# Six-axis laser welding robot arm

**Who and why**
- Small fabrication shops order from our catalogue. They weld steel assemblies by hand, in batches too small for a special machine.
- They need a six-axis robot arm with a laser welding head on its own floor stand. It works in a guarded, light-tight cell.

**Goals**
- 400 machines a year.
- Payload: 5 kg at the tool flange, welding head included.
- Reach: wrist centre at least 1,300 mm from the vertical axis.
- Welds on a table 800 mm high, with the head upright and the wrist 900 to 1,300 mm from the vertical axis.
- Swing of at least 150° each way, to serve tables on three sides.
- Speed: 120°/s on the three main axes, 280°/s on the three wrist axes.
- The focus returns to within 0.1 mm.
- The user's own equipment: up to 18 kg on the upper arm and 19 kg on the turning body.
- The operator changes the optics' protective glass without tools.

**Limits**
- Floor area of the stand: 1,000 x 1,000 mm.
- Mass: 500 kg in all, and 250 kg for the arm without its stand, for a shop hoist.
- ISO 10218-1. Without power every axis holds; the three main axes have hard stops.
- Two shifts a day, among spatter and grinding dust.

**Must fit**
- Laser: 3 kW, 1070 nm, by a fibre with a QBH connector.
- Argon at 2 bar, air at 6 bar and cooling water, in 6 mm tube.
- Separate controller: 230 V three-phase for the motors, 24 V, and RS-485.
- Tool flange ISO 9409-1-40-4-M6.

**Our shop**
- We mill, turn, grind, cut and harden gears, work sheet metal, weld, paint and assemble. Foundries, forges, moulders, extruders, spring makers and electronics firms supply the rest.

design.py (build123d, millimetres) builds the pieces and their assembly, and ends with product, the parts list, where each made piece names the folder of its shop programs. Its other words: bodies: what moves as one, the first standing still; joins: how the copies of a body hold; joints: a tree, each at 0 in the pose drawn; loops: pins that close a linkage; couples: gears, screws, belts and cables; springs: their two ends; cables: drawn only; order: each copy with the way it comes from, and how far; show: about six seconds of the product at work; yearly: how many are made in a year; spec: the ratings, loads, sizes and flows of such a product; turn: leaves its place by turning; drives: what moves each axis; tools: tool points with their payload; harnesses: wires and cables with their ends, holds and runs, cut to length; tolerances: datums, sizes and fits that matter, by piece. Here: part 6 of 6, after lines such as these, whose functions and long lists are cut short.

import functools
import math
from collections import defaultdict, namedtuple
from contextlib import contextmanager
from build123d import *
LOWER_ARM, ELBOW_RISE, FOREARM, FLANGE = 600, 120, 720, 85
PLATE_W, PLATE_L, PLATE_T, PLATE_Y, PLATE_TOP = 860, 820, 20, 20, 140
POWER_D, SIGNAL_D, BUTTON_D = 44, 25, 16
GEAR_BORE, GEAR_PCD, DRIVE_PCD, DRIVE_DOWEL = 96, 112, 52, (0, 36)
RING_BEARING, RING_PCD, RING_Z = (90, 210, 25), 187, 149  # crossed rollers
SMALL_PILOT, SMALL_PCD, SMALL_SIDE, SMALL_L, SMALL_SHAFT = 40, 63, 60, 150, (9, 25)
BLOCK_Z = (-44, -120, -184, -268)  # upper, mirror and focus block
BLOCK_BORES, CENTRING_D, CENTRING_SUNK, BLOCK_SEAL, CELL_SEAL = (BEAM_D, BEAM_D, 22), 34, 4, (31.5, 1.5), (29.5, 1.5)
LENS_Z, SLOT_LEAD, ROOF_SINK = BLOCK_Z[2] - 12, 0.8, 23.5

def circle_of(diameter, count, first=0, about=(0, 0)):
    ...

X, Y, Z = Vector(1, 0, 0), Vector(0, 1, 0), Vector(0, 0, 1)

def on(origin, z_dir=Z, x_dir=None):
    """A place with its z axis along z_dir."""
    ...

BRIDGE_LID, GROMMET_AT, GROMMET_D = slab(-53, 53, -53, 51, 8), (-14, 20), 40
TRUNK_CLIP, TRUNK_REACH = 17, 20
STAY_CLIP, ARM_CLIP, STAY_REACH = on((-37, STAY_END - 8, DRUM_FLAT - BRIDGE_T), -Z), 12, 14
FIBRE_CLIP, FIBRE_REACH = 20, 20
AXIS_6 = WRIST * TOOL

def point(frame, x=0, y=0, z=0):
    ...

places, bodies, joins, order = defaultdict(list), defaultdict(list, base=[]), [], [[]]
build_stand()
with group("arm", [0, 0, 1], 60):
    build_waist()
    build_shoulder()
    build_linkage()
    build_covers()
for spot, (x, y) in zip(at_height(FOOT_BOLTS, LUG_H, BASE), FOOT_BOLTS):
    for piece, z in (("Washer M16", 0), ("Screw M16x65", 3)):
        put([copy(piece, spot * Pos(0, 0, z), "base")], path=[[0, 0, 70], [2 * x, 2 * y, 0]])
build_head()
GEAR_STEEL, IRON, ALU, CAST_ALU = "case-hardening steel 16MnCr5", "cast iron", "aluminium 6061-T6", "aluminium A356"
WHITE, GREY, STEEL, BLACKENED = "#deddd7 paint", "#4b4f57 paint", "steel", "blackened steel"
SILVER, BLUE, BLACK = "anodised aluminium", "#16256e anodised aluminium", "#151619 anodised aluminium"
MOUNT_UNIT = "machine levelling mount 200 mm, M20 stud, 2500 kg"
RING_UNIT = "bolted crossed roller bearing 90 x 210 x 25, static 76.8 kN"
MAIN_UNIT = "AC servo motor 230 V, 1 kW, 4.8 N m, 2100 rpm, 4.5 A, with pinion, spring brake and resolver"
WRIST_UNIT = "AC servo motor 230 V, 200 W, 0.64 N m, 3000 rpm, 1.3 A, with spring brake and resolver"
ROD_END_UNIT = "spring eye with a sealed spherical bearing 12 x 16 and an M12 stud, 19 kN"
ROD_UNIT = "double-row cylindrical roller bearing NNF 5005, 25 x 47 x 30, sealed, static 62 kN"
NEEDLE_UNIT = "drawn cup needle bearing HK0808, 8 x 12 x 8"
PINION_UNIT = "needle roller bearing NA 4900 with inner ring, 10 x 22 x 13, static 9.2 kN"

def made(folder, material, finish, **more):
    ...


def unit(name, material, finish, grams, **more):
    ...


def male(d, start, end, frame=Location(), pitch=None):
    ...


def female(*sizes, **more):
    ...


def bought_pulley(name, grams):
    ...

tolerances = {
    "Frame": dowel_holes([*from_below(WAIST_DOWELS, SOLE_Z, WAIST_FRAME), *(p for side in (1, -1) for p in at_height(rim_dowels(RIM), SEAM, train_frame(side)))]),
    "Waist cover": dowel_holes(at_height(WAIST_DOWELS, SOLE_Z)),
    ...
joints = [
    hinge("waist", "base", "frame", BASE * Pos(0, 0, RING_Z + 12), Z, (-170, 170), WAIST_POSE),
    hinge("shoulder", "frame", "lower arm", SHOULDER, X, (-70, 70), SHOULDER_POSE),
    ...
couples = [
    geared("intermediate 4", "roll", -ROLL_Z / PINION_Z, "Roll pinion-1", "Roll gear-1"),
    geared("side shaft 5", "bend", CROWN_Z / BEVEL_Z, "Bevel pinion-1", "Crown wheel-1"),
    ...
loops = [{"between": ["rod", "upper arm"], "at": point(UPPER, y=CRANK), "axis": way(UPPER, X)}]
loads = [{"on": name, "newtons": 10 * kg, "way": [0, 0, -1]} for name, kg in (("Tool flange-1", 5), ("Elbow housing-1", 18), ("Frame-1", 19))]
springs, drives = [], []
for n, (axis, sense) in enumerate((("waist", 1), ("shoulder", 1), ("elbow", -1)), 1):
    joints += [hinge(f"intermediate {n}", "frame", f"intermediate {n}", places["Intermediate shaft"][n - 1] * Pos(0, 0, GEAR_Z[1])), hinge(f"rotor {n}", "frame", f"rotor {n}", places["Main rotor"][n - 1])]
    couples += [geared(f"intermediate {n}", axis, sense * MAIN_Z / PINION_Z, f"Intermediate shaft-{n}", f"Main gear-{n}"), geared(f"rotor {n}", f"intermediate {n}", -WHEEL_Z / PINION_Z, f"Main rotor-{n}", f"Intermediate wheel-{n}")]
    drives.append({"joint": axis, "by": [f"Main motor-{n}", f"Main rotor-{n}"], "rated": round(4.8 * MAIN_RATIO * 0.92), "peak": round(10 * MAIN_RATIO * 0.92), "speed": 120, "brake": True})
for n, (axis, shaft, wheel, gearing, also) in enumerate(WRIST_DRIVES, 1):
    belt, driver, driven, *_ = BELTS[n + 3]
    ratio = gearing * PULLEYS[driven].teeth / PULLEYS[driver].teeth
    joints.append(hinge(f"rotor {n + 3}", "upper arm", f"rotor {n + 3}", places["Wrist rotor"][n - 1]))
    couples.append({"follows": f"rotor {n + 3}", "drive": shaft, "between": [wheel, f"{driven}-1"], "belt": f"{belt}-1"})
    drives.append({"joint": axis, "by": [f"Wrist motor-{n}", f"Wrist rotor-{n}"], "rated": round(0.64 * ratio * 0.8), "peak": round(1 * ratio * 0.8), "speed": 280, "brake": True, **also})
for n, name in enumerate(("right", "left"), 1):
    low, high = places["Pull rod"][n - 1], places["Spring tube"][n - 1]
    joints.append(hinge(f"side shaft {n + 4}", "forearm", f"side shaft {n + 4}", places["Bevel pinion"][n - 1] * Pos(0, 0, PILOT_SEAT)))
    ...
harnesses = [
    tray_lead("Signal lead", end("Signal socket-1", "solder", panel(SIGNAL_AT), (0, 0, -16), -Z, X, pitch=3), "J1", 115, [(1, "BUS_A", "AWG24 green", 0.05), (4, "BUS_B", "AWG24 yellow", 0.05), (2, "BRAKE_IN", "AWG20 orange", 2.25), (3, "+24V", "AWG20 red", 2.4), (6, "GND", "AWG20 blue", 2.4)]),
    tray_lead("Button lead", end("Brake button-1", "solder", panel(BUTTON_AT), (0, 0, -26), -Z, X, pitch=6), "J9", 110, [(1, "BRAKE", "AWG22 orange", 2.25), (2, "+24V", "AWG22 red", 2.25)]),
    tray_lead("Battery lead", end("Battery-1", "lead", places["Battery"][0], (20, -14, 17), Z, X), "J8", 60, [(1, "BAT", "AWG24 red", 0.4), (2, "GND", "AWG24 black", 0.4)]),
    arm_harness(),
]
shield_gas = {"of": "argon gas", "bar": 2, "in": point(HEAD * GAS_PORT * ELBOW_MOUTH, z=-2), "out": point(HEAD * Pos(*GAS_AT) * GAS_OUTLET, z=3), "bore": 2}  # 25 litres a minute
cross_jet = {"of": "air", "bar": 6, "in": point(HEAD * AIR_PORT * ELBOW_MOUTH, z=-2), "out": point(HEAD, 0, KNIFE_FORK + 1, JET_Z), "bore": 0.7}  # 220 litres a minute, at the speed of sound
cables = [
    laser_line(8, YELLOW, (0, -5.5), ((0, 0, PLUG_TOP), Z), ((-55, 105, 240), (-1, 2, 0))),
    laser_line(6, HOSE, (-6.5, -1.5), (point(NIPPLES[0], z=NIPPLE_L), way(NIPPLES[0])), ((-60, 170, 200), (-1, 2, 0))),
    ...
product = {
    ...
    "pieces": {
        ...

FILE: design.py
        "Lens mount": made("lens_mount", ALU, SILVER, threads=[male(32, -52, -46, pitch=1), male(36, -23, -29, pitch=1)]),
        "Collimator barrel": made("collimator_barrel", ALU, BLUE, threads=[female(36, -31, -21, pitch=1), female(36, 21, 11, pitch=1)]),
        "Mirror block": made("mirror_block", ALU, SILVER),
        "Centring sleeve": made("centring_sleeve", ALU, BLACK),
        "Port cover": made("port_cover", ALU, "dark grey anodised aluminium"),
        "Focus block": made("focus_block", ALU, SILVER, threads=[female(28, BLOCK_Z[3], BLOCK_Z[3] + 6.5, pitch=1), female(32, BLOCK_Z[2] - CENTRING_SUNK, LENS_Z + 4, pitch=1)]),
        "Glass drawer": made("glass_drawer", ALU, BLUE),
        "Slide ring": made("slide_ring", "PTFE", "white plastic"),
        "Nozzle": made("nozzle", "copper", "nickel", threads=[male(28, BLOCK_Z[3] + 6, BLOCK_Z[3] + 2, pitch=1)]),
        "Air knife": made("air_knife", ALU, BLACK),
        "Gas tube": made("gas_tube", ALU, BLACK),
        "Levelling foot": unit(MOUNT_UNIT, "cast iron", "#e9a010 paint", 5200),
        "Levelling pad": unit(MOUNT_UNIT, "rubber", "black rubber", 550),
        "Levelling stud": unit(MOUNT_UNIT, "steel", "zinc steel", 260, threads=[male(20, PLATE_TOP + 20, 92)]),
        "Waist bearing outer": unit(RING_UNIT, "bearing steel", STEEL, 2900),
        "Waist bearing inner": unit(RING_UNIT, "bearing steel", STEEL, 2000, threads=[female(8, RING_BEARING[2], 0, Pos(x, y)) for x, y in circle_of(GEAR_PCD, 12)]),
        "Main motor": unit(MAIN_UNIT, "aluminium", WHITE, 3600),
        "Main rotor": unit(MAIN_UNIT, "steel", STEEL, 1400),
        "Main brake": unit(MAIN_UNIT, "steel", BLACKENED, 800),
        "Main resolver": unit(MAIN_UNIT, "steel", "copper", 200),
        "Wrist motor": unit(WRIST_UNIT, "aluminium", WHITE, 1000, threads=[female(4, SMALL_L, SMALL_L - 9, Pos(x, 0)) for x in (-16, 16)]),
        "Wrist rotor": unit(WRIST_UNIT, "steel", STEEL, 330),
        "Wrist brake": unit(WRIST_UNIT, "steel", BLACKENED, 280),
        "Wrist resolver": unit(WRIST_UNIT, "steel", "copper", 90),
        "Motor O-ring": {"bought": "ORING 76x2.5"},
        "Glass O-ring": {"bought": "ORING 24x2"},
        "Block O-ring": {"bought": "ORING 31.5x1.5"},
        "Cell O-ring": {"bought": "ORING 29.5x1.5"},
        "Bearing 32918 cup": unit("taper roller bearing 32918, 90 x 125 x 23", "bearing steel", STEEL, 300),
        "Bearing 32918 cone": unit("taper roller bearing 32918, 90 x 125 x 23", "bearing steel", STEEL, 520),
        "Bearing 32005 cup": unit("taper roller bearing 32005, 25 x 47 x 15", "bearing steel", STEEL, 40),
        "Bearing 32005 cone": unit("taper roller bearing 32005, 25 x 47 x 15", "bearing steel", STEEL, 75),
        "Bearing 61820 outer": unit("thin section bearing 100 x 125 x 13, radial, sealed", "bearing steel", STEEL, 200),
        "Bearing 61820 inner": unit("thin section bearing 100 x 125 x 13, radial, sealed", "bearing steel", STEEL, 110),
        "Bearing 61816 outer": unit("thin section bearing 80 x 100 x 10, radial, sealed", "bearing steel", STEEL, 100),
        "Bearing 61816 inner": unit("thin section bearing 80 x 100 x 10, radial, sealed", "bearing steel", STEEL, 50),
        "Bearing 61812 outer": unit("thin section bearing 60 x 78 x 10, radial, sealed", "bearing steel", STEEL, 70),
        "Bearing 61812 inner": unit("thin section bearing 60 x 78 x 10, radial, sealed", "bearing steel", STEEL, 35),
        "Bearing 61807 outer": unit("thin section bearing 35 x 47 x 7, radial, sealed", "bearing steel", STEEL, 19),
        "Bearing 61807 inner": unit("thin section bearing 35 x 47 x 7, radial, sealed", "bearing steel", STEEL, 11),
        "Bearing NNF5005 outer": unit(ROD_UNIT, "bearing steel", STEEL, 165),
        "Bearing NNF5005 inner": unit(ROD_UNIT, "bearing steel", STEEL, 70),
        "Bearing 608 outer": {"bought": "BEARING 608"},
        "Bearing 608 inner": {"bought": "BEARING 608"},
        "Bearing 6900 outer": {"bought": "BEARING 6900"},
        "Bearing 6900 inner": {"bought": "BEARING 6900"},
        "Bearing 6901 outer": {"bought": "BEARING 6901"},
        "Bearing 6901 inner": {"bought": "BEARING 6901"},
        "Bearing 6902 outer": {"bought": "BEARING 6902"},
        "Bearing 6902 inner": {"bought": "BEARING 6902"},
        "Bearing 6802 outer": {"bought": "BEARING 6802"},
        "Bearing 6802 inner": {"bought": "BEARING 6802"},
        "Bearing 6803 outer": {"bought": "BEARING 6803"},
        "Bearing 6803 inner": {"bought": "BEARING 6803"},
        "Bearing 6805 outer": {"bought": "BEARING 6805"},
        "Bearing 6805 inner": {"bought": "BEARING 6805"},
        "Bearing NJ202 outer": unit("cylindrical roller bearing NJ 202, 15 x 35 x 11, static 10.2 kN", "bearing steel", STEEL, 33),
        "Bearing NJ202 inner": unit("cylindrical roller bearing NJ 202, 15 x 35 x 11, static 10.2 kN", "bearing steel", STEEL, 15),
        "Bearing NA4900 outer": unit(PINION_UNIT, "bearing steel", STEEL, 16),
        "Bearing NA4900 inner": unit(PINION_UNIT, "bearing steel", STEEL, 7),
        "Bearing HK0808 outer": unit(NEEDLE_UNIT, "case-hardened sheet steel", STEEL, 1.49),
        "Bearing HK0808 inner": unit(NEEDLE_UNIT, "bearing steel 100Cr6 needles in a steel cage", STEEL, 1.22),
        "Shaft plug": unit("rubber-covered end cap 75 x 7, nbr", "rubber", "black rubber", 35),
        "Waist seal": unit("rotary shaft seal 130 x 160 x 12, type A, nbr", "rubber", "black rubber", 130),
        "Seal 90": unit("rotary shaft seal 90 x 110 x 12, type A, nbr", "rubber", "black rubber", 75),
        "Motor seal": unit("rotary shaft seal 17 x 30 x 7, type A, nbr", "rubber", "black rubber", 7),
        "Flange seal": unit("rotary shaft seal 20 x 30 x 5, type A, nbr", "rubber", "black rubber", 4),
        "Ear seal": unit("rotary shaft seal 30 x 40 x 4, type A, nbr", "rubber", "black rubber", 4),
        "Cap seal": unit("rotary shaft seal 20 x 28 x 4, type A, nbr", "rubber", "black rubber", 2),
        "Outer seal": unit("rotary shaft seal 15 x 21 x 3, type G, nbr", "rubber", "black rubber", 1.2),
        "Pinion seal": unit("rotary shaft seal 8 x 12 x 3, type G, nbr", "rubber", "black rubber", 0.4),
        "Key": unit("parallel key DIN 6885 A 6 x 6 x 12", "steel", STEEL, 3),
        "Circlip 24": unit("bore circlip DIN 472 24 x 1.2, groove 25.2 x 1.3", "spring steel", BLACKENED, 1.4, flexible=True),
        "Lock nut KM12": unit("bearing lock nut KM12, M60 x 2, self-locking", "steel", STEEL, 160, threads=[female(60, 0, 11, pitch=2)]),
        "Lock nut KM5": unit("bearing lock nut KM5, M25 x 1.5, self-locking", "steel", STEEL, 28, threads=[female(25, 0, 7, pitch=1.5)]),
        "Rod end": unit(ROD_END_UNIT, "steel", "#7a3a32 paint", 59, threads=[male(12, 54, 21, on((0, 0, 0), -X))]),
        "Rod end ball": unit(ROD_END_UNIT, "bearing steel", "chrome", 26),
        "Motor pulley": bought_pulley("Motor pulley", 7),
        "Long motor pulley": bought_pulley("Long motor pulley", 17),
        "Driven pulley": bought_pulley("Driven pulley", 7),
        "Outer pulley": bought_pulley("Outer pulley", 150),
        "Roll pulley": bought_pulley("Roll pulley", 40),
        "Roll belt": unit("timing belt GT3 3 mm, 9 wide, endless, 180 long, 60 teeth", "rubber", "black rubber", 4, flexible=True),
        "Belt": unit("timing belt GT3 3 mm, 9 wide, endless, 270 long, 90 teeth", "rubber", "black rubber", 5, flexible=True),
        "Turn belt": unit("timing belt GT3 3 mm, 9 wide, endless, 159 long, 53 teeth", "rubber", "black rubber", 3.5, flexible=True),
        "Oil plug": unit("screw plug DIN908 M12x1.5 with seal", "steel", "black steel", 16, threads=[male(12, 0, -9, pitch=1.5)]),
        "Filler plug": unit("screw plug DIN908 M12x1.5 with seal, painted", "steel", WHITE, 16, threads=[male(12, 0, -9, pitch=1.5)]),
        "Deck plug": unit("blanking plug for a 22 mm hole", "rubber", "black rubber", 3),
        "Grease plug": unit("sealing plug for a 28 mm hole, nbr", "rubber", "black rubber", 5),
        "Stop pad": unit("polyurethane stop pad 54 x 54 x 9", "rubber", "black rubber", 28),
        "Elbow buffer": unit("polyurethane buffer 40 x 15 with M8 stud", "rubber", "black rubber", 38, threads=[male(8, 0, -10)]),
        "Fibre clip": unit(f"P-clip {FIBRE_CLIP} mm, rubber-lined steel, M5", "steel", "zinc steel", 11),
        "Trunk clip": unit(f"P-clip {TRUNK_CLIP} mm, rubber-lined steel, M5", "steel", "zinc steel", 11),
        "Harness clip": unit(f"P-clip {ARM_CLIP} mm, rubber-lined steel, M5", "steel", "zinc steel", 8),
        "Waist grommet": unit(f"split cable grommet for a {GROMMET_D} mm hole, 3 mm panel, {TRUNK_CLIP} mm cable, nbr", "rubber", "black rubber", 12),
        "Standoff": {"bought": "STANDOFF M3x12"},
        "Stud M3": {"bought": "STUD M3x10"},
        "Stud M5": {"bought": "STUD M5x12"},
        "Tie saddle": unit("cable tie saddle with M5 lug", "nylon", "#1b1c1e plastic", 1),
        "Gasket spacer": unit("spacer ring 5.3 x 10 x 2", "steel", "zinc steel", 1),
        "Small plug": unit("blanking plug for a 6.6 mm hole", "rubber", "#deddd7 plastic", 0.3),
        "Locking nut M3": {"bought": "ISO10511 M3"},
        "Locking nut M5": {"bought": "ISO7040 M5"},
        "Locking nut M12": {"bought": "ISO7040 M12"},
        "Battery": unit("primary lithium battery pack 9 V 2.4 Ah, cased, with fuse and lead", "ABS", "black plastic", 80),
        "Power socket": unit("circular feed-through socket M44, 26 contacts, 630 V 12 A", "zinc", "nickel", 140, threads=[male(POWER_D, -1, -10, pitch=1.5)]),
        "Power socket nut": unit("slotted panel nut M44x1.5", "brass", "nickel", 18, threads=[female(POWER_D, 0, 4, pitch=1.5)]),
        "Signal socket": unit("circular panel socket M25, 12 contacts, 60 V 4 A", "zinc", "nickel", 45, threads=[male(SIGNAL_D, -1, -10, pitch=1.5)]),
        "Signal socket nut": unit("slotted panel nut M25x1.5", "brass", "nickel", 10, threads=[female(SIGNAL_D, 0, 4, pitch=1.5)]),
        "Brake button": unit("guarded push button 16 mm, 24 V 5 A, normally open", "steel", "black plastic", 18, threads=[male(BUTTON_D, -1, -10, pitch=1)]),
        "Brake button nut": unit("slotted panel nut M16x1", "brass", "nickel", 4, threads=[female(BUTTON_D, 0, 3, pitch=1)]),
        "Collimating lens": unit("fused silica lens 30 mm, plano-convex, f 75 mm, coated for 1070 nm", "glass", "clear", 7),
        "Focusing lens": unit("fused silica lens 30 mm, plano-convex, f 175 mm, coated for 1070 nm", "glass", "clear", 6),
        "Lens ring": unit("slotted lens retaining ring M32x1", "aluminium", BLACK, 2.4, threads=[male(32, 4.5, 1.3, pitch=1)]),
        "Gas elbow": unit("push-in elbow M5, 6 mm tube, swivelling, 10 bar", "pbt", "black plastic", 7, threads=[male(5, 0, -4)]),
        "Cover glass": unit("fused silica cover glass 27.9 x 4.1", "glass", "clear", 5.5),
        "Mirror cell": unit("dichroic mirror 45 degrees, passes 1070 nm, in a 32 mm cell", "aluminium", BLACK, 55),
        "Thumb screw": unit("knurled thumb screw M3 x 16", "steel", "black steel", 7, threads=[male(3, 0, -16)]),
        "Fibre socket": unit("QBH receiver M36x1 with bayonet, clamping ring, dust seal and interlock contacts", "aluminium", SILVER, 120, threads=[male(36, 13, 19, pitch=1)]),
        "Fibre plug": unit("QBH fibre connector, water-cooled, 3 kW", "stainless steel", "stainless steel", 200),
        "Dowel 8x20": {"bought": "ISO2338 8x20"},
        "Dowel 6x12": {"bought": "ISO2338 6x12"},
        "Dowel 5x12": {"bought": "ISO2338 5x12"},
        "Cross pin": unit("slotted spring pin ISO 8752 2.5 x 12", "spring steel", BLACKENED, 0.3),
        "Nut M20": {"bought": "ISO4032 M20"},
        "Thin nut M20": {"bought": "ISO4035 M20"},
        "Thin nut M12": {"bought": "ISO4035 M12"},
        "Washer M4": {"bought": "ISO7089 M4"},
        "Earth nut": {"bought": "ISO4032 M5"},
        "Washer M20": {"bought": "ISO7089 M20"},
        "Washer M16": {"bought": "ISO7089 M16"},
        "Shim ring 8": unit("shim ring 8 x 12 x 1", "steel", STEEL, 0.5),
        "Mesh shim": unit("shim ring 12 x 14.5 x 0.3", "steel", STEEL, 0.12),
        "Sleeve shim": unit("shim ring 33 x 38 x 0.3", "steel", STEEL, 0.6),
        "Spindle shim": unit("shim ring 60 x 64 x 0.5", "steel", STEEL, 1.5),
        "Cross spacer": unit("ground spacer ring 12 x 14.5 x 1.7", "steel", STEEL, 0.7),
        "Pinion spacer": unit("ground spacer sleeve 10 x 13 x 13", "steel", STEEL, 5.4),
        "Outer spacer": unit("ground spacer sleeve 19 x 22 x 13", "steel", STEEL, 9.5),
        "Large washer M4": unit("large washer ISO 7093 M4", "steel", "zinc steel", 1),
        "Button screw M5x10": {"bought": "ISO7380 M5x10"},
        "Screw M3x6": {"bought": "ISO4762 M3x6"},
        "Screw M3x10": {"bought": "ISO4762 M3x10"},
        "Screw M4x8": {"bought": "ISO4762 M4x8"},
        "Screw M4x10": {"bought": "ISO4762 M4x10"},
        "Screw M4x12": {"bought": "ISO4762 M4x12"},
        "Screw M4x16": {"bought": "ISO4762 M4x16"},
        "Screw M4x40": {"bought": "ISO4762 M4x40"},
        "Screw M4x60": {"bought": "ISO4762 M4x60"},
        "Screw M5x10": {"bought": "ISO4762 M5x10"},
        "Screw M5x12": {"bought": "ISO4762 M5x12"},
        "Screw M5x16": {"bought": "ISO4762 M5x16"},
        "Screw M5x20": {"bought": "ISO4762 M5x20", "finish": "zinc steel"},
        "Screw M6x8": {"bought": "ISO4762 M6x8", "finish": "black steel"},
        "Screw M6x12": {"bought": "ISO4762 M6x12"},
        "Screw M6x20": {"bought": "ISO4762 M6x20", "finish": "zinc steel"},
        "Screw M6x30": {"bought": "ISO4762 M6x30"},
        "Screw M8x16": {"bought": "ISO4762 M8x16"},
        "Screw M8x20": {"bought": "ISO4762 M8x20"},
        "Screw M8x25": {"bought": "ISO4762 M8x25", "finish": WHITE},
        "Screw M8x30": {"bought": "ISO4762 M8x30"},
        "Screw M8x35": {"bought": "ISO4762 M8x35", "finish": WHITE},
        "Screw M8x65": {"bought": "ISO4762 M8x65"},
        "Screw M10x45": {"bought": "ISO4762 M10x45"},
        "Screw M16x65": {"bought": "ISO4762 M16x65", "finish": "black steel"},
        "Set screw M4x4": {"bought": "ISO4026 M4x4"},
        "Set screw M4x5": {"bought": "ISO4026 M4x5"},
        "Set screw M4x10": {"bought": "ISO4026 M4x10"},
        "Set screw M5x8": {"bought": "ISO4026 M5x8"},
        "Set screw M6x16": {"bought": "ISO4026 M6x16"},
    },
    "bodies": dict(bodies),
    "joins": joins,
    "tolerances": tolerances,
    "joints": joints,
    "couples": couples,
    "loops": loops,
    "springs": springs,
    "drives": drives,
    "tools": [{"on": "Tool flange-1", "at": point(AXIS_6, z=FLANGE), "payload_kg": 5}],
    "harnesses": harnesses,
    "cables": cables,
    "order": order[0],
    "show": [
        {"move": {"waist": -40, "shoulder": 60, "elbow": 25, "bend": -25}, "seconds": 1.2},
        {"move": {"waist": 25, "shoulder": 72, "elbow": 15, "bend": -15}, "seconds": 2, "steady": True},
        {"move": {"waist": 45, "shoulder": 50, "elbow": 20, "roll": 45, "bend": 10, "turn": -70}, "seconds": 1},
        {"move": {"waist": 20, "roll": -45, "turn": 70}, "seconds": 1.2},
        {"move": {"waist": 0, "shoulder": 0, "elbow": 0, "roll": 0, "bend": 0, "turn": 0}, "seconds": 1.2},
    ],
    # the arm's 225 kg, with the stand and the head as drawn, estimated at 228 kg
    "spec": {"grams": 453000, "volts": 230, "mates": [["Tool flange-1", "PCD 40"]], "flows": [shield_gas, cross_jet], "loads": loads},
}
